**Product**
A ball-collecting competition robot. It drives on the floor, picks up balls, stores them and throws them into trailers towed by other robots.

**Who needs it, and why**
- A student team, for one season's game: one robot a year.
- Floor and wheels are slick, so turning the whole robot to steer or aim loses time.

**Driving**
- At least 2.5 m/s, in any direction without turning the body.
- A new heading, up to half a turn away, within 0.5 s.
- Tows a 16 kg trailer and survives a 500 N jerk from it.

**Balls** (soft lattice, 229 mm, 0.17 kg)
- Picks them off the floor while moving, up to 100 mm off centre.
- Holds eight; design load 1.7 kg.
- Throws into a trailer about 3 m away.
- Aims over at least 160° without turning the body, end to end within 4 s.
- Throws at least three in a burst, at 1.5 a second or faster.
- A jammed ball can be reached by hand.

**Limits**
- 850 mm long, 1,050 mm wide, 1,650 mm high, everything included.
- 70 kg with battery.

**Power and safety**
- One battery lasts a 2.5-minute match and is changed without tools.
- One button cuts all power; a lost radio link stops every motor.

**Must fit**
- Game wheel: 152.4 × 25 mm, bore 28.6, six holes on a 47.6 circle.
- Trailer hitch: 178 mm wide, 32 mm high outside, centred about 109 mm above the floor, 6.35 mm pin.
- Battery: 12 V, 18 Ah, 181 × 167 × 76 mm.
- The season's 24 V controller, and its 12 V power distribution board, speed controllers and signal lamp.

**Surroundings**
- Indoors, with frequent collisions.

The designer's answer:

## What a slick floor and a big soft ball demand

The ball sets the sizes: every passage must clear 229 mm, and every drive must grip something soft whose stiffness is unknown. I reckon with 0.4 to 2 N/mm. The floor sets the drive: steering must not depend on scrubbing the wheels sideways.

Load cases:
- 1.7 kg of balls.
- 500 N on the hitch.
- A 1 g fore-and-aft shock on about 16 kg of throwing gear, carried high.

## Main choices

| Question | Chosen | Rejected, and why |
|---|---|---|
| Steering | Four steered wheels, chained in a front and a rear pair | Fixed wheels cannot move sideways. Four separate steering drives need two more motors and controllers |
| Lifting | Two banks of cords, both moving up | One bank against a fixed board rolls the ball up at half the cord speed |
| Aiming | Turret | Turning the robot needs grip that the floor does not give |
| Store | Rotor with five pockets | Loose balls jam. Six pockets do not fit |

The price of paired steering is that parallel wheels slip sideways in tight turns.

## Wheel modules

Each module hangs from an 8 mm disc whose bevelled rim runs in four grooved guide wheels. Its motor lies on the disc and drives the axle by chain. A motor on the frame with bevel gears would allow endless steering. This one is simpler, but its leads limit the module to ±180°.

One chain links each pair. The front chain crosses the robot behind the cords, so the ball's way stays open. At the breaker's 30 A it pulls 25 N m / 54.6 mm = 460 N; a stalled motor pulls harder, so chain and key must still be worked out for stall.

## Getting the ball up

The frame is open at the nose, 520 mm between the inner rails. The front roller's underside is 215 mm above the floor, and 207 mm under its cords, so it nips a 229 mm ball by 14 to 22 mm. Four 8 mm cords a bank carry the ball up at 60.6 rad/s × 35.5 mm = 2.15 m/s. A crossed belt turns the rear roller the other way.

At the top the cord faces are only 158 mm apart. A stiff ball could stall a restart there, so a photo-eye stops waiting balls below.

The posts start at the inner rails, lean inward by 10° and stand upright above z = 876. There they leave 255 mm for the ball.

Taking the deck joint as hinged, the 1 g shock gives each post 157 N × 934 mm / 4 = 37 N m. That is 33 MPa in the 25 × 1.6 mm tube (1,098 mm³) and 59 MPa in the 6 × 25 mm foot strap (625 mm³). There is no straight fore-and-aft diagonal, so the riveted feet need checking after collisions.

## Five pockets in a 650 mm drum

Stored balls stand on a 204 mm radius. Five pockets put them 2 × 204 × sin 36° = 240 mm apart, which leaves room for a 3 mm rib. Six would give 204 mm, less than a ball. The balls reach out to 318.5 mm, and the drum's wall is at 323.5 mm inside. The 650 mm drum still stays within the 674 mm frame.

The pocket at the shooter stays empty during filling. Four balls are therefore stored, and four more wait between the cords. Two driven cords over the central bore take each ball from the elevator and roll it into its pocket.

## Throwing

A rubber-covered roller, 67 mm across, presses the ball against a fixed hood. The nip is 174 mm, a squeeze of 55 mm. At 5,300 rpm the tread runs at 18.6 m/s; a ball rolling along the hood leaves at half that at most, 9.3 m/s. I plan on 4 to 8 m/s. At 7 m/s and 8° upward, the ball has dropped 0.5 m when it is 3 m out.

## What each axis needs and gets

| Axis | Needs | Gets |
|---|---|---|
| Wheel | Force up to the slip limit | 2 N m / 76.2 mm = 26 N; four wheels slip if friction is below 105/549 = 0.19 |
| Steering pair | 2 × 0.5 × 137 N × 25/4 mm = 0.9 N m | 8.5 N m, 515°/s |
| Elevator | Four balls, 6.7 N, plus squeeze losses | 3.1 N m / 35.5 mm = 87 N |
| Turret | About 1 kg m² to 1.1 rad/s in 0.2 s: 5.6 N m | 33 N m, 64°/s |
| Feeder | About 20 N m peak, estimated | 13 N m rated, 39 at stall |
| Hand-over | 25 to 50 N, estimated | 25 N rated, 70 at stall |

Breakers do not limit stall current in time, so the turret's pinion is keyed for the full 6 N m. Rubber buffers stop the turret 6° past either end. It turns on an open ball bearing with a 290 mm bore, through which the balls pass.

## One robot: stock, laser and lathe

At one a year no tooling pays. Parts start as bar, tube or sheet.

| Pieces | Material | Process |
|---|---|---|
| Rails, beam, risers, uprights | 6063-T6 slot profile | sawn, drilled, tapped |
| Posts, angles, hitch | 6063-T6 | sawn, drilled |
| Side braces | 5052-H32 tube | bent |
| Module plates, discs, cheeks, deck, drum floor | 6061-T6 | laser; seats, threads and the discs' milled rims follow |
| Steering sprockets | 7075-T6 | laser |
| Feet, hood, ribs, tray, drum wall | 5052-H32 | laser, bent or rolled |
| Hubs, roller plugs, round spacers, pulleys | 6061-T6 | turned |
| Shafts and axles; pinions | C45 | turned, ground; hobbed, broached |
| Ring gear; feeder rotor | 6061-T6; acetal | laser, hobbed |
| Lower and shooter roller tubes | ABS pipe | sawn, bored |
| Electronics panel | polycarbonate | routed |

Laser and bending keep each sheet part at one thickness. Bearing seats are reamed afterwards. Motors, bearings, chains, cords, guide wheels and all electronics but a small sensor board are bought.

## Leads across moving joints

Each module's leads run in a sleeve to a clip on the steering axis, so the sleeve only twists. The turret's leads share one 13 mm sleeve with a hanging loop of 740 mm. I estimate that it can swing up to 70 mm outside the frame; its stiffness must be tried.

## Building and servicing it

1. Set the slot nuts and bolt up the frame.
2. Fit the modules, then close the steering chains with the wheels parallel.
3. Fit each lower roller complete with its bearing plates.
4. Erect the posts and weld the cords in place.
5. Fit panel and battery.
6. Add deck, bearing, drum floor, feeder and shooter; then close the wall, wire up and zero the sensors.

The battery strap has two thumb screws. Six 110 mm holes in the drum cover let a hand in. In there the rotor can push with 39 N m and the shooter's roller runs at 5,300 rpm, so nobody reaches in before the stop button is pressed, the battery's plug is pulled and the roller stands still.

## Check against the brief

| Target | Verdict |
|---|---|
| Size | 749 of 850 mm long and 1,479 of 1,650 high: met. Width is open: 920 of 1,050 mm, but about 990 with the cable loop at its worst, a guess; if it swings wider, it needs another clip |
| 70 kg | Met by estimate: 56 kg |
| 2.5 m/s, any direction | 400 rpm unloaded gives 3.2 m/s; to be tested loaded |
| Heading in 0.5 s | 180/515 = 0.35 s at unloaded speed; speeding up and braking within the other 0.15 s is to be worked out, then tested loaded |
| Trailer, 500 N | Towing: 105 N / 72 kg = 1.5 m/s² at rated torque, less if the wheels slip; to be tried. Jerk: 125 N on each of four screws; rear rail to be tested |
| Pick-up 100 mm off centre | Nose admits 136 mm; centring to be tested |
| Eight balls | Four and four; to be tested |
| 3 m throw | Missed so far: the roller grips a ball too far off centre, see the first weak spot |
| Aim 160° in 4 s | Met: 180°, 2.8 s at unloaded speed; the load is small against the 97 N m at stall |
| Burst | Missed so far, for the same reason; the feeder would give 163/72 = 2.3 balls a second, with four stored |
| Match on one battery | To be tested: all motors at rated current would draw 131 A, or 5.5 of 18 Ah in 2.5 min, but the main breaker is rated for 120 A, so the controller must keep the sum below that |
| Battery change, hand access | Met: thumb screws; cover holes, window and open tower sides |
| Stop button, lost link | Met: the main breaker cuts everything; controllers and relay stop without a signal |
| Wheel, hitch, battery, season's electronics | Met: 28.5 mm hub in the wheel's 28.6 bore, six screws on 47.6; hitch 178 × 32 mm, centred at 109.5, with a 6.6 hole; 171 × 183 mm for the battery's 167 × 181; the electronics have their places and supplies on the panel |
| Frequent collisions | Not shown: 1 g stops 2.5 m/s in 0.32 m, a hard hit in far less. Posts, at their 7 mm holes, and feet must be worked out for that; bumpers or a diagonal, neither in the model, may be needed |

Weak spots, all open until they are mended and tried with real balls:
- A ball meets the tread about 45 mm off centre, where the cheeks allow 10 at most. Before the shooter's release, roller guard and tread must be reshaped and tried, so that the roller grips no ball before it is within those 10 mm; this may cost grip and throwing speed. A longer guard alone is not enough: its top edge keeps a round ball only 3 mm off the tread, and at 0.4 to 2 N/mm a push of 1 to 6 N closes that gap. A higher guard pushes the ball towards the open bore. The guard's height and length and the tread's width have to be worked out together. The model still has the guard and tread as they were before this reshaping.
- It passes within 5 mm of the open bore; a guard can only push it inward, so a smaller or lower roller, with a guard to match, must let it run farther out.
- The stripper presses 15 mm into the first ball of a full store; its tip must be set back, yet still stop a ball in line with the window.

design.py (build123d, millimetres) builds the pieces and their assembly, and ends with product, the parts list, where each made piece names the folder of its shop programs. Its other words: bodies: what moves as one, the first standing still; joins: how the copies of a body hold; joints: a tree, each at 0 in the pose drawn; flexible: thin and springy; stops: copies that meet at the end of a range; couples: gears, screws, belts and cables; rolls: how it runs on the floor; cables: drawn only; order: each copy with the way it comes from, and how far; show: about six seconds of the product at work; set: formed after fitting; along: threaded on before the wire is fixed; carries: the load of its use; yearly: how many are made in a year; spec: the ratings, loads, sizes and flows of such a product; drives: what moves each axis; tools: tool points with their payload. Part 1 of 5:

FILE: design.py
"""Ball-collecting competition robot: four steered wheel modules, a cord elevator and a turret drum with a shooter.

The nose points to -x, x = 0 is mid-wheelbase, z = 0 the floor.
"""
import math
from collections import defaultdict
from contextlib import contextmanager

from build123d import *


X, Y, Z, O = Vector(1, 0, 0), Vector(0, 1, 0), Vector(0, 0, 1), Vector(0, 0, 0)
SIDES = (-1, 1)
CORNERS = [(a, b) for a in SIDES for b in SIDES]

# ---- Stock and fits
THIN, SHEET, MEDIUM, PLATE, THICK = 2, 3, 4, 6, 8
FLAT = 1  # depth of a set screw's flat on a shaft
LEAD_IN = 0.4  # chamfer of bores, spigots and shaft ends
EDGE_BREAK = 0.3  # of the cut edges that a hand meets, on pieces too large for the tumbler
SLIDE = 0.02  # a shaft is ground this much under its bearings and its hubs, which are reamed H7
PRESS = 0.01  # a bearing's seat is this much under its outer ring
PITCH = {3: 0.5, 4: 0.7, 5: 0.8, 6: 1.0, 8: 1.25}
CLEAR = {3: 3.4, 4: 4.5, 5: 5.5, 6: 6.6}
RIVET_HOLE = {4: 4.1, 4.8: 4.9}
RIVET_NUT_HOLE, RIVET_NUT_HEAD, CLINCH_HOLE = 7, 1, 5.4  # M5 rivet nut, M4 clinch nut
INSERTS = {3: 5, 4: 6}  # thread and length of the brass inserts; their hole is 1 over the thread
KEYS, KEY_L, KEY_CHAMFER = {10: (3, 1.8, 1.4), 12: (4, 2.5, 1.8)}, 16, 0.2  # DIN 6885, by shaft: the key's side, the keyway's depth in shaft and hub
CLIP_HOLE, CLIP_AXIS, CLIP_BAND = 14.5, 7.9, 1.4  # P-clip 13 mm
LEAD_CLIP_HOLE, LEAD_CLIP_AXIS, LEAD_CLIP_BAND = 12, 5.2, 1.2  # P-clip 8 mm
TRUNK_D, SLEEVE_D = 2 * (CLIP_AXIS - CLIP_BAND), 2 * (LEAD_CLIP_AXIS - LEAD_CLIP_BAND)  # braided sleeves, which the clips grip

# ---- Frame, of 25-series T-slot profile
RAIL, RAIL_TOP = 25, 122
SLOT, SLOT_LIP, SLOT_ROOM, SLOT_CORE, SLOT_BORE = 6.5, 2.2, 14.4, 9, 5
LIP_R = 0.5  # the die rounds the slots' mouths
HEAD_SEAT, SLOT_DEPTH = 11, (RAIL - SLOT_CORE) / 2  # the main screws' heads are sunk to the core, clear of the lips
WHEEL_X = 237
WHEEL_Y = 360  # half the track
SEAT = 87.5  # a module's risers stand this far from its axis, both ways
RAIL_Z, RAIL_BOTTOM = RAIL_TOP - RAIL / 2, RAIL_TOP - RAIL
END_X, INNER_Y, OUTER_Y = WHEEL_X + SEAT, WHEEL_Y - SEAT, WHEEL_Y + SEAT
HALF_LENGTH, HALF_WIDTH = END_X + RAIL / 2, OUTER_Y + RAIL / 2
BAY = INNER_Y - RAIL / 2  # half the opening between the inner rails
SIDE_RAIL_L, FRONT_RAIL_L = 2 * END_X - RAIL, HALF_WIDTH - BAY
RISER_H, UPRIGHT_H, BEAM_X = 37.5, 91, 7.5
BRACKET_L = 22
HITCH_L, HITCH_JAW, HITCH_DEPTH = 178, 32, 30  # the length is that of the game's hitch
HITCH_SCREWS = (-65, -25, 25, 65)

# ---- Wheel module
WHEEL_D, WHEEL_W, TREAD, RIM_D, SPOKES, SPOKE_W, SPOKE_ANGLE = 152.4, 25, 8.2, 112, 6, 14, 15
WHEEL_BORE, WHEEL_PCD = 28.6, 47.6  # kit wheel: 1-1/8 inch bore, six holes on 1-7/8 inch
HUB_D, HUB_FLANGE, HUB_SET, HUB_PLAY = 58, 5, 17.5, 0.1
AXLE_D, AXLE_Z = 10, WHEEL_D / 2
MODULE_PLATE, MODULE_HOLE = 200, 112
MODULE_Z = RAIL_TOP + RISER_H
CHAIN_P, CHAIN_ROLLER, CHAIN_H, CHAIN_GAP, TOOTH_W = 6.35, 3.3, 5.8, 3.2, 2.8  # ANSI 25 chain
WHEEL_TEETH, STEER_TEETH, DRIVE_TEETH, IDLER_TEETH = 18, 54, 24, 16
WHEEL_CHAIN_C = 19 * CHAIN_P - 0.3  # leaves the chain its sag
WHEEL_CHAIN_Y = 39
GEARBOX, GEARBOX_L, GEARBOX_FACE = 38, 48, 33
GEARBOX_Z = AXLE_Z + WHEEL_CHAIN_C
GEARBOX_SCREWS = [(x, y) for x in (-12.5, 12.5) for y in (-9, 13)]
DISC_D, DISC_BEVEL = 155, 3
DISC_TOP = GEARBOX_Z - GEARBOX / 2
DISC_Z = DISC_TOP - THICK
GUIDE, GUIDE_D, GUIDE_W, GUIDE_H = 63, 30, 11, 17.5
CHEEK_W, CHEEK_HEAD, CHEEK_FOOT, CHEEK_WINDOW = 50, (76, 9), 18, (32, 50)
CHEEK_Y = 24  # inner face of a fork cheek
CHEEK_PIN, CHEEK_PIN_X = (3, 12), 21  # two spring pins keep the cheeks' bearings in line
STANDOFF_D, STANDOFF_H, STANDOFF_X, STANDOFF_Y = 13, 44, 31, 16
SPROCKET_T = 2.5
TOE_SLOT = 4.2  # a steering sprocket can be set round by one tooth, to bring the wheels parallel
LEAD_WAY, EDGE_TRIM = (-36, -6, 18), 1.2  # slot for the motor's leads: its two centres and its width
LEAD_BRACKET_L, LEAD_BRACKET_X, LEAD_RIVETS, LEAD_HOLD = 24, 8, (-7, 7), 13  # holds the leads on the steering axis, that high over the sprocket
CHAIN_Z = DISC_TOP + STANDOFF_H + SPROCKET_T / 2
FLANGE = 1.5  # of a flanged ball bearing
BEARINGS = {"F6900": (10, 22, 6, 25), "F6901": (12, 24, 6, 26.5), "6800": (10, 19, 5, 0)}  # bore, outside, width, flange

# ---- Steering
STEER_Z = RAIL_TOP + UPRIGHT_H  # face of a steering gearbox
FRONT_DRIVE, REAR_DRIVE = (-42, 312), (254, -180)
INNER_IDLER_Y, OUTER_IDLER_Y = 268, 397.5  # the outer uprights slide along the beam to tighten the front chain
REAR_IDLER_Y = 48  # from the rear motor
REAR_IDLERS = [(REAR_DRIVE[0] + 12, REAR_DRIVE[1] + s * REAR_IDLER_Y) for s in SIDES]
TAKE_UP = 6  # the rear motor's plate slides this far to tighten its chain, the outer uprights as far each way
BASE_HALF, BASE_SCREWS = REAR_IDLER_Y + 13, (-39, -13, 13, 39)
IDLER_H, SPACER_D = 10.5, 24
STEER_SHAFT, STEER_SHAFT_L, DRIVE_HUB, DRIVE_L, DRIVE_SET = 12, 25, 28, 16, 10  # keyed shaft; the sprocket's hub, length and set screw
SENSOR_MODULE, SENSOR_TEETH, GEAR_HUB, GEAR_W = 1, (70, 26), 7, 5  # the whole steering range takes six of the potentiometer's ten turns
SENSOR_C = SENSOR_MODULE * sum(SENSOR_TEETH) / 2
SMALL_PCD, CAN_D, CAN_L = 30, 36, 57  # 550-size motor and the bolt circle of its gearboxes

# ---- Tower
POST, POST_WALL = 25, 1.6
POST_X = (-108.5, 104.5)
POST_Y = 140  # above the knee; below it the posts spread to the inner rails
KNEE_Z, DECK_Z = 876, 1056
THROAT = POST_Y - POST / 2
LEAN = math.atan2(BAY - THROAT, KNEE_Z - RAIL_TOP)
LOWER_POST_L, UPPER_POST_L = (KNEE_Z - RAIL_TOP) / math.cos(LEAN), DECK_Z - KNEE_Z
SPLICE_UP, SPLICE_DOWN, SPLICE_RIVETS = 50, 56, (-40, -12, 12, 40)
FOOT_W, FOOT_SCREW, FOOT_L, FOOT_RIVETS, FOOT_BOTTOM, FOOT_BEND = 61, 22, 86, (24, 49, 74), 62, 10
LEAD_CLIP_Z = 433  # from this height each module's leads run taut to its steering axis
EAR_Y, EAR_H = 246, 36  # the knee brace's ear, from which the turret's cable loop hangs
TRUNK_Z, TRUNK_CLIP_Y, TRUNK_BEND_Y = 918, 165, 205  # the sleeve's level run along the ear
TRUNK_DIP, TRUNK_RUN = 50, 30  # the last clip points this many degrees down, that far past the bend
EYE, EYE_Z, EYE_HOLES = (30, 18, 12), 900, 19
BRACE_D, BRACE_TOP, BRACE_LEVEL, BRACE_RADII, BRACE_RUN, BRACE_SWEEP, BRACE_TAIL = 10, 545, 316, (113, 139), 16, 80, 16
TOP_Z, TOP_RIVET_Z, TOP_PLATE_H, LUG = 1048, 1005, 57, 20.5
PLUG, PLUG_H, PLUG_SCREW = 21, 24, 6.5
DECK_ANGLE, DECK_ANGLE_L, DECK_ANGLE_RIVETS, DECK_ANGLE_SCREWS = 50, 298, (20, 38), [(156, -60), (156, 60)]

# ---- Elevator
FRONT_ROLLER, REAR_ROLLER = (-306, 246.5), (POST_X[0], 82)
FRONT_TOP, REAR_TOP = (POST_X[0], TOP_Z), (POST_X[1] - LUG, TOP_Z)
CORD_D, CORD_PLAY = 8, 0.5
CORD_Y = (-66, -22, 22, 66)
ROLLER_D, ROLLER_WALL, ROLLER_L, SHAFT_D = 63, 3, 416, 12
PLUG_SEAT, PLUG_SEAT_L, GLUE_GAP = 57.5, 16, 0.1  # the pipe's ends are bored to this, as its wall varies
PLUG_SPIGOT, PLUG_RIM, PLUG_HUB, PLUG_HUB_D, SHOULDER_D = 15, 12, 12, 24, 15.5
BELT_D, CROSS_BELT_R = 6, 31
ROLLER_END = BAY - PLATE - FLANGE  # inner face of a lower roller's bearing
END_PLAY = 0.5  # at each end of a sawn roller
ROLLER_SPACER_L = ROLLER_END - ROLLER_L / 2 - PLUG_RIM - PLUG_HUB - END_PLAY
TOP_ROLLERS = {"front": (22, 11, THROAT), "rear": (34, 15, THROAT - SHEET)}  # diameter, radius at the cord's middle, half the axle
TOP_SPACER_L, TOP_PLAY, ROD_D, KEEPER_D = 47.5, 0.15, 10, 8
NOSE_BACK, NOSE_BOTTOM, NOSE_TAIL, NOSE_WAIST, NOSE_TOPS = -270, 86, -187, 230, (369.5, 310)
NOSE_SCREWS = (-300, -230, -212)
INTAKE, INTAKE_BEND = [(-202, SHEET / 2), (-242, SHEET / 2), (-252, 90), (-335, 1.2)], 4  # x and distance from the nose plate
LIFT_MOTOR = (-243.5, 338.5)
MOTOR_BOLTS = [(x, z) for x in (-321, -280.5) for z in (327.5, 359.5)]
BIG_D, BIG_GEAR_L, BIG_CAN_L, BIG_PCD, BIG_PILOT, BIG_SHAFT_L, BIG_SHAFT_D = 63.5, 28, 110, 50.8, 19, 32, 8  # CIM motor face
LIFT_TEETH, LIFT_PITCH = (16, 40), 5  # HTD 5M
BAR, BAR_Z, BAR_BOLT_Y, BAR_SCREWS = (8, 16), 302, 275, (10, 19)
COMB_X, COMB_W, COMB_SCREW = (-357, -312), 190, 44
REAR_COMB_X = (BEAM_X + RAIL / 2, -70)

# ---- Turret; sizes along x count from its axis
AXIS_X = -2
DECK_D, OPENING_D = 390, 290
TABLE_D, TABLE_H, TABLE_STEP, TABLE_HOLES = 350, 14, 3.5, 6  # turntable bearing
TABLE_INNER, TABLE_OUTER = OPENING_D / 2 + 7.5, TABLE_D / 2 - 7.5  # radii of its bolt circles
FLOOR_Z = DECK_Z + PLATE + TABLE_H
FLOOR_TOP = FLOOR_Z + SHEET
DRUM_D, DRUM_H, WALL = 650, 400, 1.5
WINDOW_W, WINDOW_Z, WINDOW_R = 280, (1159, 1409), 25  # the width is along the wall
NOTCH_ANGLE, NOTCH_W, NOTCH_TOP = 208.5, 25, 1131
SEAM_W, SEAM_ANGLE, SEAM_Z = 98, 2.3, [1114 + 81 * k for k in range(5)]
RIM_ANGLES = [45 * k - SEAM_ANGLE for k in range(8)]
CLIP, CLIP_L = 20, 15
RIM_Z = FLOOR_TOP + CLIP / 2
CLIP_R = math.sqrt((DRUM_D / 2 - WALL) ** 2 - (CLIP_L / 2) ** 2)
MODULE, PINION_TEETH, RING_TEETH, ROTOR_TEETH, SHIFT, BACKLASH = 2, 14, 225, 250, 0.4, 0.15
PINION_HUB, PINION_W, PINION_HUB_D, PINION_BORE, PINION_SET = 9, 8.5, 18, 10, 6
PINION_SHAFTS = {"Turret": 19, "Feeder": 24}  # lengths
RING_BORE, RING_BOLTS = 400, 212
TURRET_MOTOR = (96, -math.sqrt((MODULE * (RING_TEETH + PINION_TEETH) / 2) ** 2 - 96 ** 2))
FEEDER_MOTOR = (-176, math.sqrt((MODULE * (ROTOR_TEETH + PINION_TEETH) / 2) ** 2 - 176 ** 2))
TURRET_RANGE = (-110, 70)  # the shooter's motor would meet the turret's motor beyond +70
LUG_W = 42  # the deck's lug for the turret's motor
OVERRUN, BUFFER_D, BUFFER_H, BUFFER_SEAT = 6, 25, 11, 5.5  # this many degrees past either end a buffer under the ring gear meets the lug
SWITCH_R, SWITCH_HOLES = 186, 7
BALL_D = 229  # the game's soft lattice ball
ROTOR_BORE, ROTOR_TRIM = 253, (1.5, 6)  # a rubber trim of that thickness and width lines the bore
POCKETS, POCKET_R, POCKET_SEAT, ENTRY = 5, 204, 60, 96  # a ball rests in the round seat of each pocket; the one at that angle is being filled
RIB_SPAN, RIB_H, RIB_CREST, RIB_FOOT, RIB_SCREWS = (134, 216), (33, 120), 206, (175, 26), (183, 208)  # the foot's start and width
RIB_TRAIL = 40  # a rib lies this far behind its radius, so that it pushes a ball round and hardly outward
HOME = (234, 146)  # radius and angle of the rotor's home switch
HAND_DRIVER, HAND_IDLER = (75, 1345), (-68, 1224)  # hand-over: y and z of its pulleys
HAND_CORD_D, HAND_CORD_R, HAND_LANES, HAND_PULLEY_D, HAND_PULLEY_W = 5, 20, (-5, 5), 45, 20
HAND_X, HAND_BAR, HAND_STEM, HAND_LEG = 20, 32, 25, 12  # its plate: front face, height of the cross bar, half widths at motor and idler
HAND_GEAR_L, HAND_SHAFT = 30, (8, 28, 8)  # its gear motor; the shaft's diameter and length, and where its flat begins
SHOOTER_MOTOR, SHOOTER_FACE = (-262, 1036), -122
CLAMP_W, CLAMP_T, CLAMP_DROP, CLAMP_BEVEL, CLAMP_GAP, CLAMP_SCREW, CLAMP_Y = 94, 20, 46.5, 24, 1, 39.5, -88
CLAMP_MOUNT = 26
SHOOTER, SHOOTER_Y, SHOOTER_TREAD = (SHOOTER_MOTOR[0], 1145), 125, 2
SHOOTER_L = 2 * (SHOOTER_Y - FLANGE - PLUG_RIM - PLUG_HUB - END_PLAY)
SHOOTER_BELT_Y, PULLEY_R, PULLEY_D, PULLEY_HUB, PULLEY_W = -145.5, 12.5, 28, 9, 21
THIN_BELT_D, PULLEY_LANES = 3, (-7.5, -2.5, 2.5, 7.5)  # four belts lie behind one another, each thin enough for these pulleys
CHEEK_X, CHEEK_SCREWS = (-290, -250, -226, -188), (-281, -236)  # shooter cheek: front, back of the neck, of the foot and of the head
CHEEK_ANKLE, CHEEK_HEAD_Z, CHEEK_ARM = 1170, (1346, 1386), (-225, -25)  # the back of its arm rises between these two x, to the cover
NIP, THROW = 174, 10  # gap between tread and lining; its tilt, which lifts the ball through the middle of the window
HOOD_LIP, HOOD_KNEE, HOOD_SIDES, HOOD_SCREWS = -80, 105, (-62, 40), (-45, 25)  # along the hood, from the nip
HOOD_W, HOOD_FLANGE, LINING_W = 190, 25, 140
HOOD_WRAP, HOOD_TAIL, HOOD_LEAD_IN = 15, 60, 45  # its tail is bent down behind the ball; the corner that the ball comes by is cut back
DEFLECTOR_ANGLE, DEFLECTOR_Z, DEFLECTOR_H = 92.4, (1193.5, 1324.5), 162
DEFLECTOR_BENDS = [(319, 109), (310, 123), (295, 138)]  # radius and angle
DEFLECTOR_SCREWS = [(CHEEK_X[1] - 7, z) for z in (1190, 1328)]
GUARD_Y, GUARD_Z, GUARD_SCREWS = (70, 137), (1104, 1150), (1112, 1138)
STRIPPER_BEND, STRIPPER_TIP, STRIPPER_Z = -165, (-101, -91), (1275, 1325)  # it clears the ribs, and presses 15 mm into the first ball of a full store
STRIPPER_SCREWS = [(x, 1290) for x in (CHEEK_X[0] + 8, CHEEK_X[1] - 7)]
COVER_Z, COVER_BACK, COVER_SCREW_X = 1472.5, 150, -12
FLOOR_CLIPS = [(-66, 280, 245), (-120, 244, 185), (-220, 210, 224)]  # the turret's cables under the floor: x, y and heading at each clip
SHOOTER_CLIP = (-262, 70, 270)
ARM_CLIPS, HAND_CLIP = [(-150, 1392), (-70, 1428)], (88, 1438)  # screws of the clips for the hand-over's leads
CAMERA_X, CAMERA_Z, CAMERA_RIVETS, CAMERA_STRAP = -295, 1372, (1438, 1460), 24
CAMERA_Y = 100  # in the window's corner, out of the ball's way

# ---- Electrics
POST_BACK = POST_X[1] + POST / 2
PANEL_X = POST_BACK + RIVET_NUT_HEAD
PANEL_Z, PANEL_HALF, PANEL_BOLTS = (125, 292, 797), (275, 255), (250, 480, 640)
TRAY_X, TRAY_SCREWS = (137, END_X - RAIL / 2), ((170, 280), (-150, 150))
BATTERY, BATTERY_X = (167, 181, 76), 225  # 12 V 18 Ah lead battery, on its side
STRAP_W, STRAP_BOLT, PAD = 25, 108, 2.5  # the pad is 3 mm rubber, squeezed
LAMP, LAMP_HOLE = (-228, 660), 22.5  # 22 mm signal light
BOARD, BOARD_HOLES, BOARD_LIFT, BOARD_AT = (80, 56, 1.6), (35, 23), 6, (170, 187)
BOARD_PLUGS = {"supply": (-20, 20), "controller": (12, 20), "front sensor": (22, -20), "rear sensor": (-22, -20), "left switch": (-7, -20), "right switch": (7, -20)}
EAR = 5  # thickness of a device's mounting ears
DEVICES = {  # places on the panel (y, z), and one of two opposite mounting holes
    "Controller": ([(-95, 754)], (150, 30)),
    "Relay": ([(200, 744)], (46, 0)),
    "Wireless bridge": ([(200, 689)], (46, 0)),
    "Distribution board": ([(0, 553)], (72, 103)),
    "Small speed controller": ([(130 * s, 473.5 + 54.5 * k) for s in SIDES for k in range(3)], (30, 21)),
    "Large speed controller": ([(110 * s, z) for s in SIDES for z in (293, 394)], (49, 42)),
    "Main breaker": ([(0, 388)], (18, 31)),
    "Digital breakout": ([(-170, 187)], (75, 0)),
}
CONNECTOR, CONNECTOR_Z, CONNECTOR_HOLES = (36.5, 81, 16), 284, (9.5, 19)  # SB50, mated
PANEL_PORTS, PORT_D = [(s * y, z) for s in SIDES for y, z in ((190, 255), (190, 343), (110, 685))], 30  # cable ways
PANEL_CLIP_Y, TRUNK_START = 244, (105, 770)  # clips for the rear modules' leads and for the turret's cables


# ======== Features

def place(origin, z=Z, x=None):
    return Location(Plane(origin=origin, z_dir=z, x_dir=x or (X if abs(Vector(z).X) < 0.9 else Y)))


def polar(r, degrees):
    return r * math.cos(math.radians(degrees)), r * math.sin(math.radians(degrees))


def circle_of(r, count, first=0, about=(0, 0)):
    return [(about[0] + x, about[1] + y) for x, y in (polar(r, first + 360 * k / count) for k in range(count))]


def block(xs, ys, zs, mode=Mode.ADD):
    with Locations((min(xs), min(ys), min(zs))):
        Box(*(abs(b - a) for a, b in (xs, ys, zs)), align=Align.MIN, mode=mode)


def boss(d, z0, z1, spots=((0, 0),), mode=Mode.ADD):
    with Locations(*[(x, y, (z0 + z1) / 2) for x, y in spots]):
        Cylinder(d / 2, abs(z1 - z0), mode=mode)


def bore(d, z0, z1, spots=((0, 0),)):
    boss(d, z0, z1, spots, Mode.SUBTRACT)


def discs(d, spots):
    """Round holes in the open sketch."""
    with Locations(*spots):
        Circle(d / 2, mode=Mode.SUBTRACT)


def outline(points, radius=0, plane=Plane.XY):
    with BuildSketch() as sketch:
        with BuildLine():
            Polyline(*points, close=True)
        make_face()
        if radius:
            fillet(sketch.vertices(), radius)
    return plane * sketch.sketch


def turned(points, mode=Mode.ADD):
    """Revolves the half section (r, z) about z."""
    revolve(outline(points, plane=Plane.XZ), Axis.Z, mode=mode)


def hole(at, along, d, depth, **more):
    return {"at": tuple(at), "along": tuple(along), "d": d, "depth": depth, **more}


def tapped(at, along, size, length, blind=False):
    """Threads are drawn at their major diameter; a blind one is drilled three pitches deeper."""
    return hole(at, along, round(size - PITCH[size], 1), length + 3 * PITCH[size] * blind, tap=size, tap_depth=length, blind=blind)


def drill(holes):
    tools = []
    for h in holes:
        at = Plane(origin=h["at"], z_dir=h["along"])
        tool = Solid.make_cylinder(h.get("ream", h["d"]) / 2, h["depth"], at)
        if "tap" in h:
            tool += Solid.make_cylinder(h["tap"] / 2, h["tap_depth"], at)
        if "countersink" in h:
            tool += Solid.make_cone(h["countersink"] / 2, 0, h["countersink"] / 2, at)
        tools.append(tool)
    add(tools, mode=Mode.SUBTRACT)


def from_top(spots, size, thickness):
    return [tapped((x, y, thickness), -Z, size, thickness) for x, y in spots]


def keyway(shaft):
    """Through a hub, on +x."""
    side, _, depth = KEYS[shaft]
    block((0, shaft / 2 + depth), (-side / 2, side / 2), (-2 * KEY_L, 2 * KEY_L), Mode.SUBTRACT)


def set_screw_hole(d, shaft, z, size, way=X):
    return [tapped(way * d / 2 + Z * z, -way, size, d / 2 - math.sqrt(shaft ** 2 - size ** 2) / 2 + 0.2)]


def folded(points, thickness, radius, plane):
    """The edge of a bent sheet whose middle follows the points, with that inside radius."""
    points, sides = [Vector(*p) for p in points], ([], [])
    ways = [(b - a).normalized() for a, b in zip(points, points[1:])]
    for side, edges in zip(SIDES, sides):
        last = points[0] + Z.cross(ways[0]) * side * thickness / 2
        for p, a, b in zip(points[1:], ways, ways[1:]):
            turn, mid = math.copysign(1, a.cross(b).Z), (Z.cross(a) + Z.cross(b)).normalized()
            centre = p + mid * turn * (radius + thickness / 2) / mid.dot(Z.cross(a))
            arc = [centre - n * turn * (radius + thickness / 2 * (1 - side * turn)) for n in (Z.cross(a), mid, Z.cross(b))]
            edges += [Edge.make_line(last, arc[0]), Edge.make_three_point_arc(*arc)]
            last = arc[2]
        edges.append(Edge.make_line(last, points[-1] + Z.cross(ways[-1]) * side * thickness / 2))
    ends = [Edge.make_line(sides[0][k] @ t, sides[1][k] @ t) for k, t in ((0, 0), (-1, 1))]
    return plane * Face(Wire(sides[0] + sides[1] + ends))


def toothed(pitch_points, teeth):
    """A wheel's outline from the runs of one pitch: two points are a line, three an arc; points are (r, degrees)."""
    edges = []
    for k in range(teeth):
        for run in pitch_points:
            points = [polar(r, a + 360 * k / teeth) for r, a in run]
            edges.append(Edge.make_line(*points) if len(run) == 2 else Edge.make_three_point_arc(*points))
    return Face(Wire(edges))


def gear(module, teeth, shift=0.0, backlash=0.0):
    """Involute spur gear, 20 degrees, with a tooth on +x."""
    pitch, pressure = module * teeth / 2, math.radians(20)
    base, tip, root = pitch * math.cos(pressure), pitch + module * (1 + shift), pitch - module * (1.25 - shift)
    involute = lambda a: math.tan(a) - a
    half = lambda r: math.degrees((module * (math.pi / 2 + 2 * shift * math.tan(pressure)) - backlash) / (2 * pitch) + involute(pressure) - involute(math.acos(min(base / r, 1))))
    foot = max(base, root)
    flank = [(r, half(r)) for r in (foot, (foot + tip) / 2, tip)]
    runs = [[(r, -a) for r, a in flank], [(tip, -half(tip)), (tip, half(tip))], flank[::-1], [(root, half(foot)), (root, 360 / teeth - half(foot))]]
    if foot > root:
        runs = [[(root, -half(foot)), (foot, -half(foot))], *runs[:3], [(foot, half(foot)), (root, half(foot))], runs[3]]
    return toothed(runs, teeth)


def sprocket(teeth):
    """Sprocket for ANSI 25 chain, with a roller's seat on +x."""
    pitch, seat = CHAIN_P / 2 / math.sin(math.pi / teeth), CHAIN_ROLLER / 2 + 0.1
    x, y = pitch - seat * math.cos(math.radians(58)), seat * math.sin(math.radians(58))
    r, a, step = math.hypot(x, y), math.degrees(math.atan2(y, x)), 360 / teeth
    tip, land = pitch + 1.5, 0.04 * step
    return toothed([[(r, -a), (pitch - seat, 0), (r, a)], [(r, a), (tip, step / 2 - land)], [(tip, step / 2 - land), (tip, step / 2 + land)], [(tip, step / 2 + land), (r, step - a)]], teeth)


def tangents(wheels):
    """The runs of a loop round wheels (x, y, r), each as its two ends; r is negative where the loop turns right."""
    runs = []
    for (x1, y1, r1), (x2, y2, r2) in zip(wheels, wheels[1:] + wheels[:1]):
        heading = math.atan2(y2 - y1, x2 - x1) - math.asin((r2 - r1) / math.hypot(x2 - x1, y2 - y1))
        left = Vector(-math.sin(heading), math.cos(heading))
        runs.append((Vector(x1, y1) - left * r1, Vector(x2, y2) - left * r2))
    return runs


def loop(wheels, offset=0.0):
    """Its edges: the wrap of each wheel, then the run to the next."""
    wheels = [(x, y, r + offset) for x, y, r in wheels]
    runs, edges = tangents(wheels), []
    for (before, start), (end, after) in zip(runs[-1:] + runs, runs):
        edges += [Edge.make_tangent_arc(start, start - before, end), Edge.make_line(end, after)]
    return edges


def band(wheels, inner, outer):
    return Face(Wire(loop(wheels, outer)), [Wire(loop(wheels, inner))])


def chain_wheel(at, teeth, side=1):
    return (*at, side * teeth * CHAIN_P / 2 / math.pi)


def chain_pins(wheels, clocked):
    """Where the pins lie. The clocked wheels have a seat on +x."""
    # Between those wheels the pins are spread evenly
    edges = loop(wheels)
    starts = [sum(e.length for e in edges[:k]) for k in range(len(edges) + 1)]
    marks = []
    for k in clocked:
        x, y, r = wheels[k]
        entry = edges[2 * k] @ 0
        first = (-math.atan2(entry.Y - y, entry.X - x) * r + 1e-6) % CHAIN_P - 1e-6
        marks += [starts[2 * k] + first, starts[2 * k] + first + (edges[2 * k].length - first + 1e-6) // CHAIN_P * CHAIN_P]
    pins = []
    for a, b in zip(marks, marks[1:] + [marks[0] + starts[-1]]):
        count = round((b - a) / CHAIN_P)
        for s in ((a + (b - a) * n / count) % starts[-1] for n in range(count)):
            k = max(i for i in range(len(edges)) if starts[i] <= s)
            pins.append(edges[k] @ ((s - starts[k]) / edges[k].length))
    return pins


def on_post(z, out=0.0):
    """How far along a leaning post the height z lies, that far outside its middle."""
    return (z - RAIL_TOP - out * math.sin(LEAN)) / math.cos(LEAN)


def post_y(z):
    return POST_Y if z > KNEE_Z else THROAT + (KNEE_Z - z) * math.tan(LEAN) + POST / 2 / math.cos(LEAN)


WHEEL_CHAIN = [chain_wheel((0, 0), WHEEL_TEETH), chain_wheel((0, -WHEEL_CHAIN_C), WHEEL_TEETH)]
FRONT_IDLERS = [(BEAM_X + RAIL, -OUTER_IDLER_Y), (BEAM_X + RAIL, OUTER_IDLER_Y), (BEAM_X - RAIL, INNER_IDLER_Y), (BEAM_X - RAIL, -INNER_IDLER_Y)]
FRONT_CHAIN = [chain_wheel((-WHEEL_X, -WHEEL_Y), STEER_TEETH), chain_wheel(FRONT_IDLERS[0], IDLER_TEETH), chain_wheel(FRONT_IDLERS[1], IDLER_TEETH),
               chain_wheel((-WHEEL_X, WHEEL_Y), STEER_TEETH), chain_wheel(FRONT_DRIVE, DRIVE_TEETH, -1), chain_wheel(FRONT_IDLERS[2], IDLER_TEETH),
               chain_wheel(FRONT_IDLERS[3], IDLER_TEETH, -1)]
REAR_CHAIN = [chain_wheel((WHEEL_X, -WHEEL_Y), STEER_TEETH), chain_wheel(REAR_IDLERS[0], IDLER_TEETH), chain_wheel(REAR_DRIVE, DRIVE_TEETH, -1),
              chain_wheel(REAR_IDLERS[1], IDLER_TEETH), chain_wheel((WHEEL_X, WHEEL_Y), STEER_TEETH)]


# ======== Made pieces: frame

def t_slot(cells=1):
    """25-series profile, one or two cells high."""
    lip, core = RAIL / 2 - SLOT_LIP, SLOT_CORE / 2
    half = [(RAIL / 2 + 1, SLOT / 2), (lip, SLOT / 2), (lip, SLOT_ROOM / 2), (SLOT_ROOM / 2 + 1.6, SLOT_ROOM / 2), (core, core - 1.6)]
    groove = outline(half + [(x, -y) for x, y in half[::-1]])
    middles = [RAIL * (k - (cells - 1) / 2) for k in range(cells)]
    with BuildSketch() as section:
        RectangleRounded(RAIL, cells * RAIL, 1)
        with Locations(*[Location((0, y), a) for y in middles for a in (0, 180)], Location((0, middles[-1]), 90), Location((0, middles[0]), 270)):
            add(groove, mode=Mode.SUBTRACT)
        fillet([v for v in section.vertices(Select.LAST) if max(abs(v.X) - RAIL / 2, abs(v.Y) - cells * RAIL / 2) > -LIP_R], LIP_R)
        discs(SLOT_BORE, [(0, y) for y in middles])
        if cells == 2:
            add(outline([(2.9, 8), (-2.9, 8), (-9.5, 1.4), (-9.5, -1.4), (-2.9, -8), (2.9, -8), (9.5, -1.4), (9.5, 1.4)]), mode=Mode.SUBTRACT)
    return section.sketch


def profile_bar(length, holes, cells=1):
    with BuildPart() as bar:
        extrude(t_slot(cells), length)
        drill(holes)
    return bar.part


def head_seats(holes):
    return [{**h, "d": HEAD_SEAT, "depth": SLOT_DEPTH} for h in holes]


def end_taps(length, size, depth):
    return [tapped(O, Z, size, depth, True), tapped(Z * length, -Z, size, depth, True)]


SIDE_RAIL_HOLES = end_taps(SIDE_RAIL_L, 6, 20)
REAR_RAIL_HOLES = [hole((RAIL / 2, 0, HALF_WIDTH + s * y), -X, 6.4, RAIL) for s in SIDES for y in (INNER_Y, OUTER_Y)]
FRONT_RAIL_HOLES = [hole((RAIL / 2, 0, y - BAY), -X, 6.4, RAIL) for y in (INNER_Y, OUTER_Y)]
CROSS_BEAM_HOLES = [hole((0, RAIL, HALF_WIDTH + s * y), -Y, CLEAR[5], 2 * RAIL) for s in SIDES for y in (INNER_Y, OUTER_Y)]
RISER_HOLES = [hole(Z * RISER_H, -Z, CLEAR[5], RISER_H)]
UPRIGHT_HOLES = end_taps(UPRIGHT_H, 6, 20)[1:]


def make_side_rail():
    return profile_bar(SIDE_RAIL_L, SIDE_RAIL_HOLES)


def make_rear_rail():
    return profile_bar(2 * HALF_WIDTH, REAR_RAIL_HOLES + head_seats(REAR_RAIL_HOLES))


def make_front_rail():
    return profile_bar(FRONT_RAIL_L, FRONT_RAIL_HOLES + head_seats(FRONT_RAIL_HOLES))


def make_cross_beam():
    return profile_bar(2 * HALF_WIDTH, CROSS_BEAM_HOLES + head_seats(CROSS_BEAM_HOLES), 2)


def make_riser():
    return profile_bar(RISER_H, RISER_HOLES)


def make_upright():
    return profile_bar(UPRIGHT_H, UPRIGHT_HOLES)


def angle_bar(leg, length, holes):
    """Equal angle: its corner on the z axis, its legs along +x and +y."""
    with BuildPart() as bar:
        extrude(outline([(0, 0), (leg, 0), (leg, SHEET), (SHEET, SHEET), (SHEET, leg), (0, leg)]), length / 2, both=True)
        drill(holes)
    return bar.part


def leg_holes(rows):
    return [h for z in rows for h in (hole((RAIL / 2, 0, z), Y, CLEAR[5], SHEET), hole((0, RAIL / 2, z), X, CLEAR[5], SHEET))]


CORNER_BRACKET_HOLES = leg_holes([0])
UPRIGHT_BRACKET_HOLES = leg_holes([-RAIL / 2, RAIL / 2])
NOSE_BRACKET_HOLES = [hole((x, 0, 0), Y, CLEAR[4], SHEET) for x in BAR_SCREWS] + [hole((0, BAR_BOLT_Y - BAY, 0), X, CLEAR[5], SHEET)]
RIM_CLIP_HOLES = [hole((CLIP * 0.6, 0, 0), Y, RIVET_HOLE[4], SHEET), hole((0, CLIP / 2, 0), X, CLINCH_HOLE, SHEET)]
LEAD_BRACKET_HOLES = ([hole((CLIP * 0.6, 0, z), Y, RIVET_HOLE[4], SHEET) for z in LEAD_RIVETS]
                      + [hole((0, LEAD_HOLD, LEAD_CLIP_HOLE - LEAD_BRACKET_X), X, CLINCH_HOLE, SHEET)])
DECK_ANGLE_HOLES = ([hole((x - POST_BACK, 0, y), Y, CLEAR[5], SHEET) for x, y in DECK_ANGLE_SCREWS]
                    + [hole((0, drop, s * POST_Y), X, RIVET_HOLE[4.8], SHEET) for s in SIDES for drop in DECK_ANGLE_RIVETS])


def make_corner_bracket():
    return angle_bar(RAIL, BRACKET_L, CORNER_BRACKET_HOLES)


def make_upright_bracket():
    return angle_bar(RAIL, 2 * RAIL, UPRIGHT_BRACKET_HOLES)


def make_nose_bracket():
    return angle_bar(RAIL, BAR[1], NOSE_BRACKET_HOLES)


def make_rim_clip():
    return angle_bar(CLIP, CLIP_L, RIM_CLIP_HOLES)


def make_lead_bracket():
    return angle_bar(CLIP, LEAD_BRACKET_L, LEAD_BRACKET_HOLES)


def make_deck_angle():
    return angle_bar(DECK_ANGLE, DECK_ANGLE_L, DECK_ANGLE_HOLES)


def square_tube(side, wall):
    with BuildSketch() as section:
        Rectangle(side, side)
        Rectangle(side - 2 * wall, side - 2 * wall, mode=Mode.SUBTRACT)
    return section.sketch


HITCH_SPACER_HOLES = [hole((RAIL / 2, 0, z), -X, CLEAR[5], RAIL) for z in HITCH_SCREWS]
HITCH_HOLES = [hole((0, 0, z), Y, CLEAR[5], SHEET) for z in HITCH_SCREWS] + [hole((HITCH_JAW / 2, HITCH_DEPTH - 11, 0), -X, CLEAR[6], HITCH_JAW)]  # the trailer's 1/4 inch pin


def make_hitch_spacer():
    with BuildPart() as spacer:
        extrude(square_tube(RAIL, SHEET), HITCH_L / 2, both=True)
        drill(HITCH_SPACER_HOLES)
    return spacer.part


def channel(width, depth, ends, holes):
    """It runs along z; its web lies on y = 0."""
    with BuildPart() as bar:
        with BuildSketch(Plane.XY.offset(ends[0])):
            Rectangle(width, depth, align=(Align.CENTER, Align.MIN))
            with Locations((0, SHEET)):
                Rectangle(width - 2 * SHEET, depth, align=(Align.CENTER, Align.MIN), mode=Mode.SUBTRACT)
        extrude(amount=ends[1] - ends[0])
        drill(holes)
    return bar.part


def make_hitch():
    return channel(HITCH_JAW, HITCH_DEPTH, (-HITCH_L / 2, HITCH_L / 2), HITCH_HOLES)


# ======== Made pieces: wheel module

def make_module_plate():
    with BuildPart() as plate:
        with BuildSketch():
            RectangleRounded(MODULE_PLATE, MODULE_PLATE, 3)
            Circle(MODULE_HOLE / 2, mode=Mode.SUBTRACT)
            discs(CLEAR[5], [(a * SEAT, b * SEAT) for a, b in CORNERS])
            discs(9, [(a * GUIDE, b * GUIDE) for a, b in CORNERS])  # each guide wheel is pushed up to the disc, then clamped
            with PolarLocations(78, 4):
                SlotOverall(70, 18, rotation=90, mode=Mode.SUBTRACT)  # lightening
        extrude(amount=PLATE)
    return plate.part


STANDOFFS = [(a * STANDOFF_X, b * STANDOFF_Y) for a, b in CORNERS]
FORK_SCREWS, FORK_PINS = ([(a * x, b * (CHEEK_Y + THICK / 2)) for a, b in CORNERS] for x in (STANDOFF_X, CHEEK_PIN_X))
STEERING_DISC_HOLES = [hole((x, y, THICK), -Z, d, THICK) for d, spots in ((CLEAR[5], STANDOFFS), (CLEAR[4], FORK_SCREWS + GEARBOX_SCREWS), (CHEEK_PIN[0], FORK_PINS)) for x, y in spots]


def make_steering_disc():
    """Its bevelled rim runs in the four guide wheels."""
    with BuildPart() as disc:
        boss(DISC_D, 0, THICK)
        chamfer(disc.edges().filter_by(GeomType.CIRCLE), DISC_BEVEL)
        with BuildSketch():
            with Locations((0, WHEEL_CHAIN_Y + 4.5)):
                RectangleRounded(50, 18, 4)  # way for the wheel's chain
            with Locations((0, -49)):
                SlotOverall(56, 22)  # lightening
        extrude(amount=THICK, mode=Mode.SUBTRACT)
        drill(STEERING_DISC_HOLES)
    return disc.part


def bearing_seat(kind, at, way, thickness):
    """Reamed through, with a lead-in at both mouths; the bearing stops on its flange."""
    d, at = BEARINGS[kind][1], Vector(at)
    mouth = hole(at, way, d - 0.3, thickness, countersink=d + 2 * LEAD_IN)
    return [{**mouth, "ream": d - PRESS}, {**mouth, "at": tuple(at + way * thickness), "along": tuple(-way), "depth": 1, "blind": True}]


FORK_CHEEK_HOLES = (bearing_seat("F6900", O, Z, THICK) + [tapped((s * STANDOFF_X, DISC_Z - AXLE_Z, THICK / 2), -Y, 4, CHEEK_HEAD[1]) for s in SIDES]
                    + [hole((s * CHEEK_PIN_X, DISC_Z - AXLE_Z, THICK / 2), -Y, CHEEK_PIN[0], CHEEK_PIN[1] / 2 + 1.5, blind=True) for s in SIDES])


def make_fork_cheek():
    top = DISC_Z - AXLE_Z
    half = [(9, -CHEEK_FOOT), (CHEEK_W / 2, -2), (CHEEK_W / 2, top - CHEEK_HEAD[1]), (CHEEK_HEAD[0] / 2, top - CHEEK_HEAD[1]), (CHEEK_HEAD[0] / 2, top)]
    with BuildPart() as cheek:
        with BuildSketch():
            add(outline(half + [(-x, y) for x, y in half[::-1]], 1))
            with Locations((0, 45)):
                RectangleRounded(*CHEEK_WINDOW, 6, mode=Mode.SUBTRACT)
        extrude(amount=THICK)
        drill(FORK_CHEEK_HOLES)
    return cheek.part


def round_bar(d, length, holes):
    with BuildPart() as bar:
        boss(d, 0, length)
        chamfer(bar.edges().filter_by(GeomType.CIRCLE), LEAD_IN)
        drill(holes)
    return bar.part


STANDOFF_HOLES = end_taps(STANDOFF_H, 5, 14)


def make_standoff():
    return round_bar(STANDOFF_D, STANDOFF_H, STANDOFF_HOLES)


def lead_way(grown=0.0):
    with BuildSketch() as slot:
        with Locations((0, (LEAD_WAY[0] + LEAD_WAY[1]) / 2)):
            SlotCenterToCenter(LEAD_WAY[1] - LEAD_WAY[0], LEAD_WAY[2] + 2 * grown, rotation=90)
    return slot.sketch


LEAD_BRACKET_RIVETS = [(LEAD_BRACKET_X + x, LEAD_CLIP_AXIS + CLIP * 0.6) for x in LEAD_RIVETS]
STEERING_SPROCKET_HOLES = [hole((x, y, SPROCKET_T), -Z, RIVET_HOLE[4], SPROCKET_T) for x, y in LEAD_BRACKET_RIVETS]


def make_steering_sprocket():
    with BuildPart() as wheel:
        with BuildSketch():
            add(sprocket(STEER_TEETH))
            with Locations(*[Location((x, y), math.degrees(math.atan2(y, x)) + 90) for x, y in STANDOFFS]):
                SlotCenterToCenter(TOE_SLOT, CLEAR[5], mode=Mode.SUBTRACT)
            add(lead_way(), mode=Mode.SUBTRACT)
            discs(18, [(0, 36)])
        extrude(amount=SPROCKET_T)
        drill(STEERING_SPROCKET_HOLES)
    return wheel.part


HUB_END = CHEEK_Y - FLANGE - HUB_PLAY
WHEEL_SCREWS = circle_of(WHEEL_PCD / 2, 6, 30)
WHEEL_HUB_STEPS = [(13.5, -HUB_END), (WHEEL_BORE - 0.1, 1 - HUB_END), (HUB_D, -WHEEL_W / 2 - HUB_FLANGE), (WHEEL_BORE - 0.1, -WHEEL_W / 2), (13.5, HUB_END - 1), (0, HUB_END)]
WHEEL_HUB_HOLES = [tapped((x, y, -WHEEL_W / 2 - HUB_FLANGE), Z, 5, HUB_FLANGE) for x, y in WHEEL_SCREWS] + set_screw_hole(WHEEL_BORE - 0.1, AXLE_D, HUB_SET, 5)


def contour(steps, lead):
    """Points (r, z) from rows of (diameter, z where it starts) and a last row with the end; outer corners are chamfered by lead."""
    points = []
    for (before, _), (d, z), (after, end) in zip([(0, 0)] + steps, steps, steps[1:]):
        points += [(d / 2 - lead, z), (d / 2, z + lead)] if lead and before < d else [(d / 2, z)]
        points += [(d / 2, end - lead), (d / 2 - lead, end)] if lead and after < d else [(d / 2, end)]
    return points


def stepped(steps, inside, lead=0):
    """A turned body, bored through."""
    r, start, end = inside / 2, steps[0][1], steps[-1][1]
    turned(contour(steps, lead) + ([(r + lead, end), (r, end - lead), (r, start + lead), (r + lead, start)] if lead else [(r, end), (r, start)]))


def make_wheel_hub():
    with BuildPart() as hub:
        stepped(WHEEL_HUB_STEPS, AXLE_D, LEAD_IN)
        drill(WHEEL_HUB_HOLES)
    return hub.part


def shaft(d, ends, flats):
    """Ground bar with flats on +x for the set screws."""
    with BuildPart() as bar:
        boss(d - SLIDE, *ends)
        chamfer(bar.edges().filter_by(GeomType.CIRCLE), LEAD_IN)
        for z in flats:
            block((d / 2 - FLAT, d), (-d, d), (z - FLAT_L / 2, z + FLAT_L / 2), Mode.SUBTRACT)
    return bar.part


FLAT_L, SPROCKET_SET, PLUG_SET, TIMING_SET = 7, 5.5, 5.5, 4
AXLE = (AXLE_D, (-CHEEK_Y - THICK, WHEEL_CHAIN_Y + 12), (HUB_SET, WHEEL_CHAIN_Y + SPROCKET_SET))
ROLLER_SHAFT = (SHAFT_D, (-BAY, BAY), (TIMING_SET - ROLLER_END, *(s * (ROLLER_L / 2 + PLUG_RIM + PLUG_SET) for s in SIDES)))
PULLEY_SET = (PULLEY_W + PULLEY_HUB) / 2
SHOOTER_SHAFT = (SHAFT_D, (SHOOTER_BELT_Y - PULLEY_W / 2 - PULLEY_HUB, SHOOTER_Y + THICK), (SHOOTER_BELT_Y - PULLEY_SET, *(s * (SHOOTER_L / 2 + PLUG_RIM + PLUG_SET) for s in SIDES)))


def make_axle():
    return shaft(*AXLE)


def make_roller_shaft():
    return shaft(*ROLLER_SHAFT)


def make_shooter_shaft():
    return shaft(*SHOOTER_SHAFT)


# ======== Made pieces: steering

MOTOR_SCREWS, BRACKET_BEND = circle_of(SMALL_PCD / 2, 4, 45), 5
BRACKET_WEB = INNER_IDLER_Y - RAIL / 2 - FRONT_DRIVE[1]  # the upright's face, from the motor's axis
BRACKET_SCREWS = [(BEAM_X - RAIL - FRONT_DRIVE[0], z) for z in (-16, -38)]
STEERING_BRACKET_HOLES = [hole((x, BRACKET_WEB - MEDIUM, z), Y, CLEAR[5], MEDIUM) for x, z in BRACKET_SCREWS]


def steering_cutouts():
    bore(16.1, 0, MEDIUM)
    bore(CLEAR[4], 0, MEDIUM, MOTOR_SCREWS)
    bore(9.2, 0, MEDIUM, [(-SENSOR_C, 0)])


def make_steering_bracket():
    """It bridges the inner and the outer upright, whose idlers' screws clamp it, so that the chain pulls in its plane."""
    neck, web = (-26, 10), BRACKET_WEB - MEDIUM / 2
    inner, outer = (Vector(FRONT_IDLERS[k]) - Vector(FRONT_DRIVE) for k in (2, 1))
    left, right, foot = inner.X - 10, inner.X + RAIL / 2, inner.Y - 10
    far, end = outer.X + RAIL / 2, outer.Y + TAKE_UP + 10
    with BuildPart() as bracket:
        extrude(folded([(0, MEDIUM / 2), (web, MEDIUM / 2), (web, -51)], MEDIUM, BRACKET_BEND, Plane.YZ.offset(neck[0])), neck[1] - neck[0], dir=X)
        with BuildSketch():
            add(outline([(-62, -20), (left, -20), (left, foot), (right, foot), (right, -10), (far, outer.Y - 20), (far, end), (far - RAIL, end), (5, 21), (-62, 21)], 5))
            discs(CLEAR[6], [inner])
            with Locations(outer):
                SlotCenterToCenter(2 * TAKE_UP, CLEAR[6], rotation=90, mode=Mode.SUBTRACT)
        extrude(amount=MEDIUM)
        block((0, 36), (BRACKET_WEB - MEDIUM, BRACKET_WEB), (-51, -8))
        steering_cutouts()
        drill(STEERING_BRACKET_HOLES)
    return bracket.part


def make_rear_steering_plate():
    idlers, half = [(x - REAR_DRIVE[0], y - REAR_DRIVE[1]) for x, y in REAR_IDLERS], REAR_IDLER_Y + 11
    with BuildPart() as plate:
        extrude(outline([(-62, -14), (0, -half), (23, -half), (23, half), (0, half), (-62, 14)], 6), MEDIUM, dir=Z)
        steering_cutouts()
        with BuildSketch(), Locations(*idlers):
            SlotCenterToCenter(TAKE_UP, CLEAR[6])
        extrude(amount=MEDIUM, mode=Mode.SUBTRACT)
    return plate.part


def make_steering_base():
    """Carries the rear steering drive on the rear rail; the motor hangs through its notch."""
    with BuildPart() as plate:
        with BuildSketch():
            add(outline([(x, s * BASE_HALF) for x, s in ((-3, -1), (HALF_LENGTH - REAR_DRIVE[0], -1), (HALF_LENGTH - REAR_DRIVE[0], 1), (-3, 1))], 3))
            discs(CAN_D + TAKE_UP + 2, [(0, 0)])
            discs(CLEAR[6], [(x - REAR_DRIVE[0], y - REAR_DRIVE[1]) for x, y in REAR_IDLERS])
            discs(CLEAR[5], [(END_X - REAR_DRIVE[0], y) for y in BASE_SCREWS])
        extrude(amount=PLATE)
    return plate.part


PILLAR_H = STEER_Z - RAIL_TOP - PLATE

PILLAR_HOLES = end_taps(PILLAR_H, 6, 20)


def make_pillar():
    return round_bar(STANDOFF_D, PILLAR_H, PILLAR_HOLES)


def sleeve(d, inside, length):
    with BuildPart() as tube:
        boss(d, 0, length)
        bore(inside, 0, length)
    return tube.part


IDLER_SPACER, ROLLER_SPACER, TOP_SPACER = (SPACER_D, CLEAR[6], MEDIUM), (SHOULDER_D, SHAFT_D + 0.2, ROLLER_SPACER_L), (12.8, ROD_D + 0.2, TOP_SPACER_L - TOP_PLAY)


def make_idler_spacer():
    return sleeve(*IDLER_SPACER)


def make_roller_spacer():
    return sleeve(*ROLLER_SPACER)


def make_top_spacer():
    return sleeve(*TOP_SPACER)


# module, teeth, shift, backlash, face width; hub diameter and length; bore; set screw and its height
MOTOR_GEAR = (SENSOR_MODULE, SENSOR_TEETH[0], 0, 0.08, GEAR_W, 40, GEAR_HUB, DRIVE_HUB, 3, GEAR_HUB / 2)
SENSOR_GEAR = (SENSOR_MODULE, SENSOR_TEETH[1], 0, 0.08, GEAR_W, 14, GEAR_HUB, 6, 3, GEAR_HUB / 2)
PINION = (MODULE, PINION_TEETH, SHIFT, BACKLASH, PINION_W, PINION_HUB_D, PINION_HUB, PINION_BORE, 4, PINION_SET)


def gear_blank(module, teeth, shift, width, hub_d, hub):
    return [(hub_d, 0), (module * (teeth + 2 + 2 * shift), hub), (0, hub + width)]


def hub_gear(module, teeth, shift, backlash, width, hub_d, hub, inside, size, height, keyed=False):
    with BuildPart() as wheel:
        stepped(gear_blank(module, teeth, shift, width, hub_d, hub), inside, LEAD_IN)
        extrude(gear(module, teeth, shift, backlash), hub + width, dir=Z, mode=Mode.INTERSECT)
        if keyed:
            keyway(inside)
        drill(set_screw_hole(hub_d, inside, height, size, -X if keyed else X))
    return wheel.part


def make_motor_gear():
    """It sits on the drive sprocket's hub, so that the potentiometer reads the sprocket itself."""
    return hub_gear(*MOTOR_GEAR)


def make_sensor_gear():
    return hub_gear(*SENSOR_GEAR)


def make_pinion():
    """The key carries the torque; the set screw opposite only keeps it on the shaft."""
    return hub_gear(*PINION, keyed=True)


# ======== Made pieces: tower

BRACE_OUT, BRACE_WALL = (POST + BRACE_D) / 2, 1
BRACE_ARC_X = POST_X[1] - BRACE_RADII[0] - BRACE_RUN  # where the lower bend begins
BRACE_RIVETS = [(POST_X[0], on_post(BRACE_LEVEL, BRACE_OUT) - BRACE_RADII[1] + math.sqrt(BRACE_RADII[1] ** 2 - (POST_X[0] - BRACE_ARC_X) ** 2)),
                (POST_X[1], on_post(BRACE_TOP - 10, BRACE_OUT))]


def lower_post_holes(brace):
    return ([hole((POST / 2, 0, on_post(KNEE_Z + z)), -X, RIVET_HOLE[4], POST) for z in SPLICE_RIVETS if z < 0]
            + [hole((0, -POST / 2, s), Y, RIVET_HOLE[4.8], POST_WALL) for s in FOOT_RIVETS]
            + [hole((0, POST / 2, s), -Y, RIVET_HOLE[4], POST_WALL) for s in (brace, on_post(LEAD_CLIP_Z, POST / 2))])


def upper_post_holes(top):
    return ([hole((POST / 2, 0, z), -X, RIVET_HOLE[4], POST) for z in SPLICE_RIVETS if z > 0]
            + [hole((0, POST / 2, z - KNEE_Z), -Y, d, POST) for z, d in ((TOP_Z, top), (TOP_RIVET_Z, RIVET_HOLE[4.8]))])


FRONT_POST_HOLES = lower_post_holes(BRACE_RIVETS[0][1])
REAR_POST_HOLES = lower_post_holes(BRACE_RIVETS[1][1]) + [hole((POST / 2, 0, on_post(z)), -X, RIVET_NUT_HOLE, POST) for z in PANEL_BOLTS]  # through both walls: one piece serves left and right
FRONT_UPPER_POST_HOLES = upper_post_holes(5.1)
REAR_UPPER_POST_HOLES = upper_post_holes(RIVET_HOLE[4.8]) + [hole((POST / 2, 0, UPPER_POST_L - drop), -X, RIVET_HOLE[4.8], POST_WALL) for drop in DECK_ANGLE_RIVETS]


def lower_post(holes):
    """Both ends are cut level."""
    level = (0, math.sin(LEAN), math.cos(LEAN))
    with BuildPart() as post:
        extrude(Pos(0, 0, -POST) * square_tube(POST, POST_WALL), LOWER_POST_L + 2 * POST)
        split(bisect_by=Plane(O, z_dir=level), keep=Keep.TOP)
        split(bisect_by=Plane(Z * LOWER_POST_L, z_dir=level), keep=Keep.BOTTOM)
        drill(holes)
    return post.part


def upper_post(holes):
    with BuildPart() as post:
        extrude(square_tube(POST, POST_WALL), UPPER_POST_L)
        drill(holes)
    return post.part


def make_front_post():
    return lower_post(FRONT_POST_HOLES)


def make_rear_post():
    return lower_post(REAR_POST_HOLES)


def make_front_upper_post():
    return upper_post(FRONT_UPPER_POST_HOLES)


def make_rear_upper_post():
    return upper_post(REAR_UPPER_POST_HOLES)


KNEE_RIVETS = [(post_y(KNEE_Z + z), z) for z in SPLICE_RIVETS]
KNEE_EDGE = [(POST_Y + POST / 2 + SPLICE_DOWN * math.tan(LEAN), -SPLICE_DOWN), (POST_Y + POST / 2, 0), (POST_Y + POST / 2, SPLICE_UP)]


def make_splice_plate():
    with BuildPart() as plate:
        with BuildSketch():
            add(outline([(y - POST_Y, z) for y, z in KNEE_EDGE] + [(y - POST_Y - POST, z) for y, z in KNEE_EDGE[::-1]], 2))
            discs(RIVET_HOLE[4], [(y - POST_Y, z) for y, z in KNEE_RIVETS])
        extrude(amount=THIN)
    return plate.part


EYE_SCREWS = [(s * EYE_HOLES, EYE_Z - KNEE_Z) for s in SIDES]
TRUNK_BEND, TRUNK_WAY = Vector(POST_BACK + PLATE, TRUNK_BEND_Y, TRUNK_Z), Y.rotate(Axis.X, -TRUNK_DIP)
EAR_CLIPS = [(Vector(TRUNK_BEND.X, TRUNK_CLIP_Y, TRUNK_Z), -Z), (TRUNK_BEND + TRUNK_WAY * TRUNK_RUN, X.cross(TRUNK_WAY))]  # seat, and the way to the screw
EAR_SCREWS = [(p.Y, p.Z - KNEE_Z) for p in (seat + way * CLIP_HOLE for seat, way in EAR_CLIPS)]
KNEE_BRACE_HOLES = ([hole((s * y, z, PLATE), -Z, RIVET_HOLE[4], PLATE) for s in SIDES for y, z in KNEE_RIVETS]
                    + from_top(EYE_SCREWS, 3, PLATE) + from_top(EAR_SCREWS, 5, PLATE))


def make_knee_brace():
    """Its ear holds the turret's cable loop out from the tower."""
    ear = [(KNEE_EDGE[-1][0], SPLICE_UP - EAR_H), (EAR_Y, SPLICE_UP - EAR_H), (EAR_Y, SPLICE_UP)]
    with BuildPart() as plate:
        with BuildSketch():
            add(outline(KNEE_EDGE[:-1] + ear + [(-y, z) for y, z in KNEE_EDGE[::-1]], 2))
            with Locations(*[(s * 84, -3) for s in SIDES]):
                RectangleRounded(70, 70, 10, mode=Mode.SUBTRACT)  # lightening
            with Locations((0, -16)):
                RectangleRounded(70, 44, 10, mode=Mode.SUBTRACT)
        extrude(amount=PLATE)
        drill(KNEE_BRACE_HOLES)
    return plate.part


UP_POST, OUT_POST = Vector(0, -math.sin(LEAN), math.cos(LEAN)), Vector(0, math.cos(LEAN), math.sin(LEAN))
FOOT_SPOTS = [UP_POST * (s - POST / 2 * math.tan(LEAN)) - OUT_POST * PLATE for s in FOOT_RIVETS]  # from the rail's inner top edge
REAR_FOOT_HOLES = ([hole((s * FOOT_SCREW, -PLATE, -RAIL / 2), Y, CLEAR[5], PLATE) for s in SIDES]
                   + [hole(p, OUT_POST, RIVET_HOLE[4.8], PLATE) for p in FOOT_SPOTS])
FRONT_FOOT_HOLES = REAR_FOOT_HOLES + bearing_seat("F6901", (0, -PLATE, REAR_ROLLER[1] - RAIL_TOP), Y, PLATE)


def foot(bottom, holes):
    """Joins a leaning post to the inner rail; the front one also carries the rear roller's bearing."""
    knee = Vector(-PLATE / 2, -PLATE / 2 * math.tan(LEAN / 2))
    top = knee + Vector(UP_POST.Y, UP_POST.Z) * FOOT_L
    with BuildPart() as strap:
        extrude(folded([(-PLATE / 2, bottom - RAIL_TOP), (knee.X, knee.Y), (top.X, top.Y)], PLATE, FOOT_BEND, Plane.YZ), POST / 2, dir=X, both=True)
        block((-FOOT_W / 2, FOOT_W / 2), (-PLATE, 0), (bottom - RAIL_TOP, -5))
        drill(holes)
    return strap.part


def make_front_foot():
    return foot(FOOT_BOTTOM, FRONT_FOOT_HOLES)


def make_rear_foot():
    return foot(RAIL_BOTTOM, REAR_FOOT_HOLES)


BRACE_STRAIGHT = on_post(BRACE_TOP) - on_post(BRACE_LEVEL) - BRACE_RADII[0]
BRACE_START = (POST_X[1], on_post(BRACE_TOP, BRACE_OUT))
SIDE_BRACE_HOLES = [hole((x - BRACE_START[0], s - BRACE_START[1], BRACE_D / 2), -Z, RIVET_HOLE[4], BRACE_D) for x, s in BRACE_RIVETS]


def make_side_brace():
    """Ties front and rear post together."""
    with BuildPart() as brace:
        with BuildLine() as path:
            down = Line((0, 0), (0, -BRACE_STRAIGHT))
            upper = JernArc(down @ 1, down % 1, BRACE_RADII[0], -90)
            run = Line(upper @ 1, upper @ 1 - X * BRACE_RUN)
            lower = JernArc(run @ 1, run % 1, BRACE_RADII[1], BRACE_SWEEP)
            Line(lower @ 1, lower @ 1 + (lower % 1) * BRACE_TAIL)
        with BuildSketch(Plane.XZ):
            Circle(BRACE_D / 2)
            Circle(BRACE_D / 2 - BRACE_WALL, mode=Mode.SUBTRACT)
        sweep(path=path.wire())
        drill(SIDE_BRACE_HOLES)
    return brace.part


def make_top_plate():
    with BuildPart() as plate:
        with BuildSketch():
            add(outline([(POST / 2, 0), (-LUG - 7, 0), (-LUG - 7, -12), (-POST / 2, -24), (-POST / 2, -TOP_PLATE_H), (POST / 2, -TOP_PLATE_H)], 2))
            discs(5.1, [(0, TOP_Z - DECK_Z), (-LUG, TOP_Z - DECK_Z), (0, TOP_RIVET_Z - DECK_Z)])
        extrude(amount=SHEET)
    return plate.part
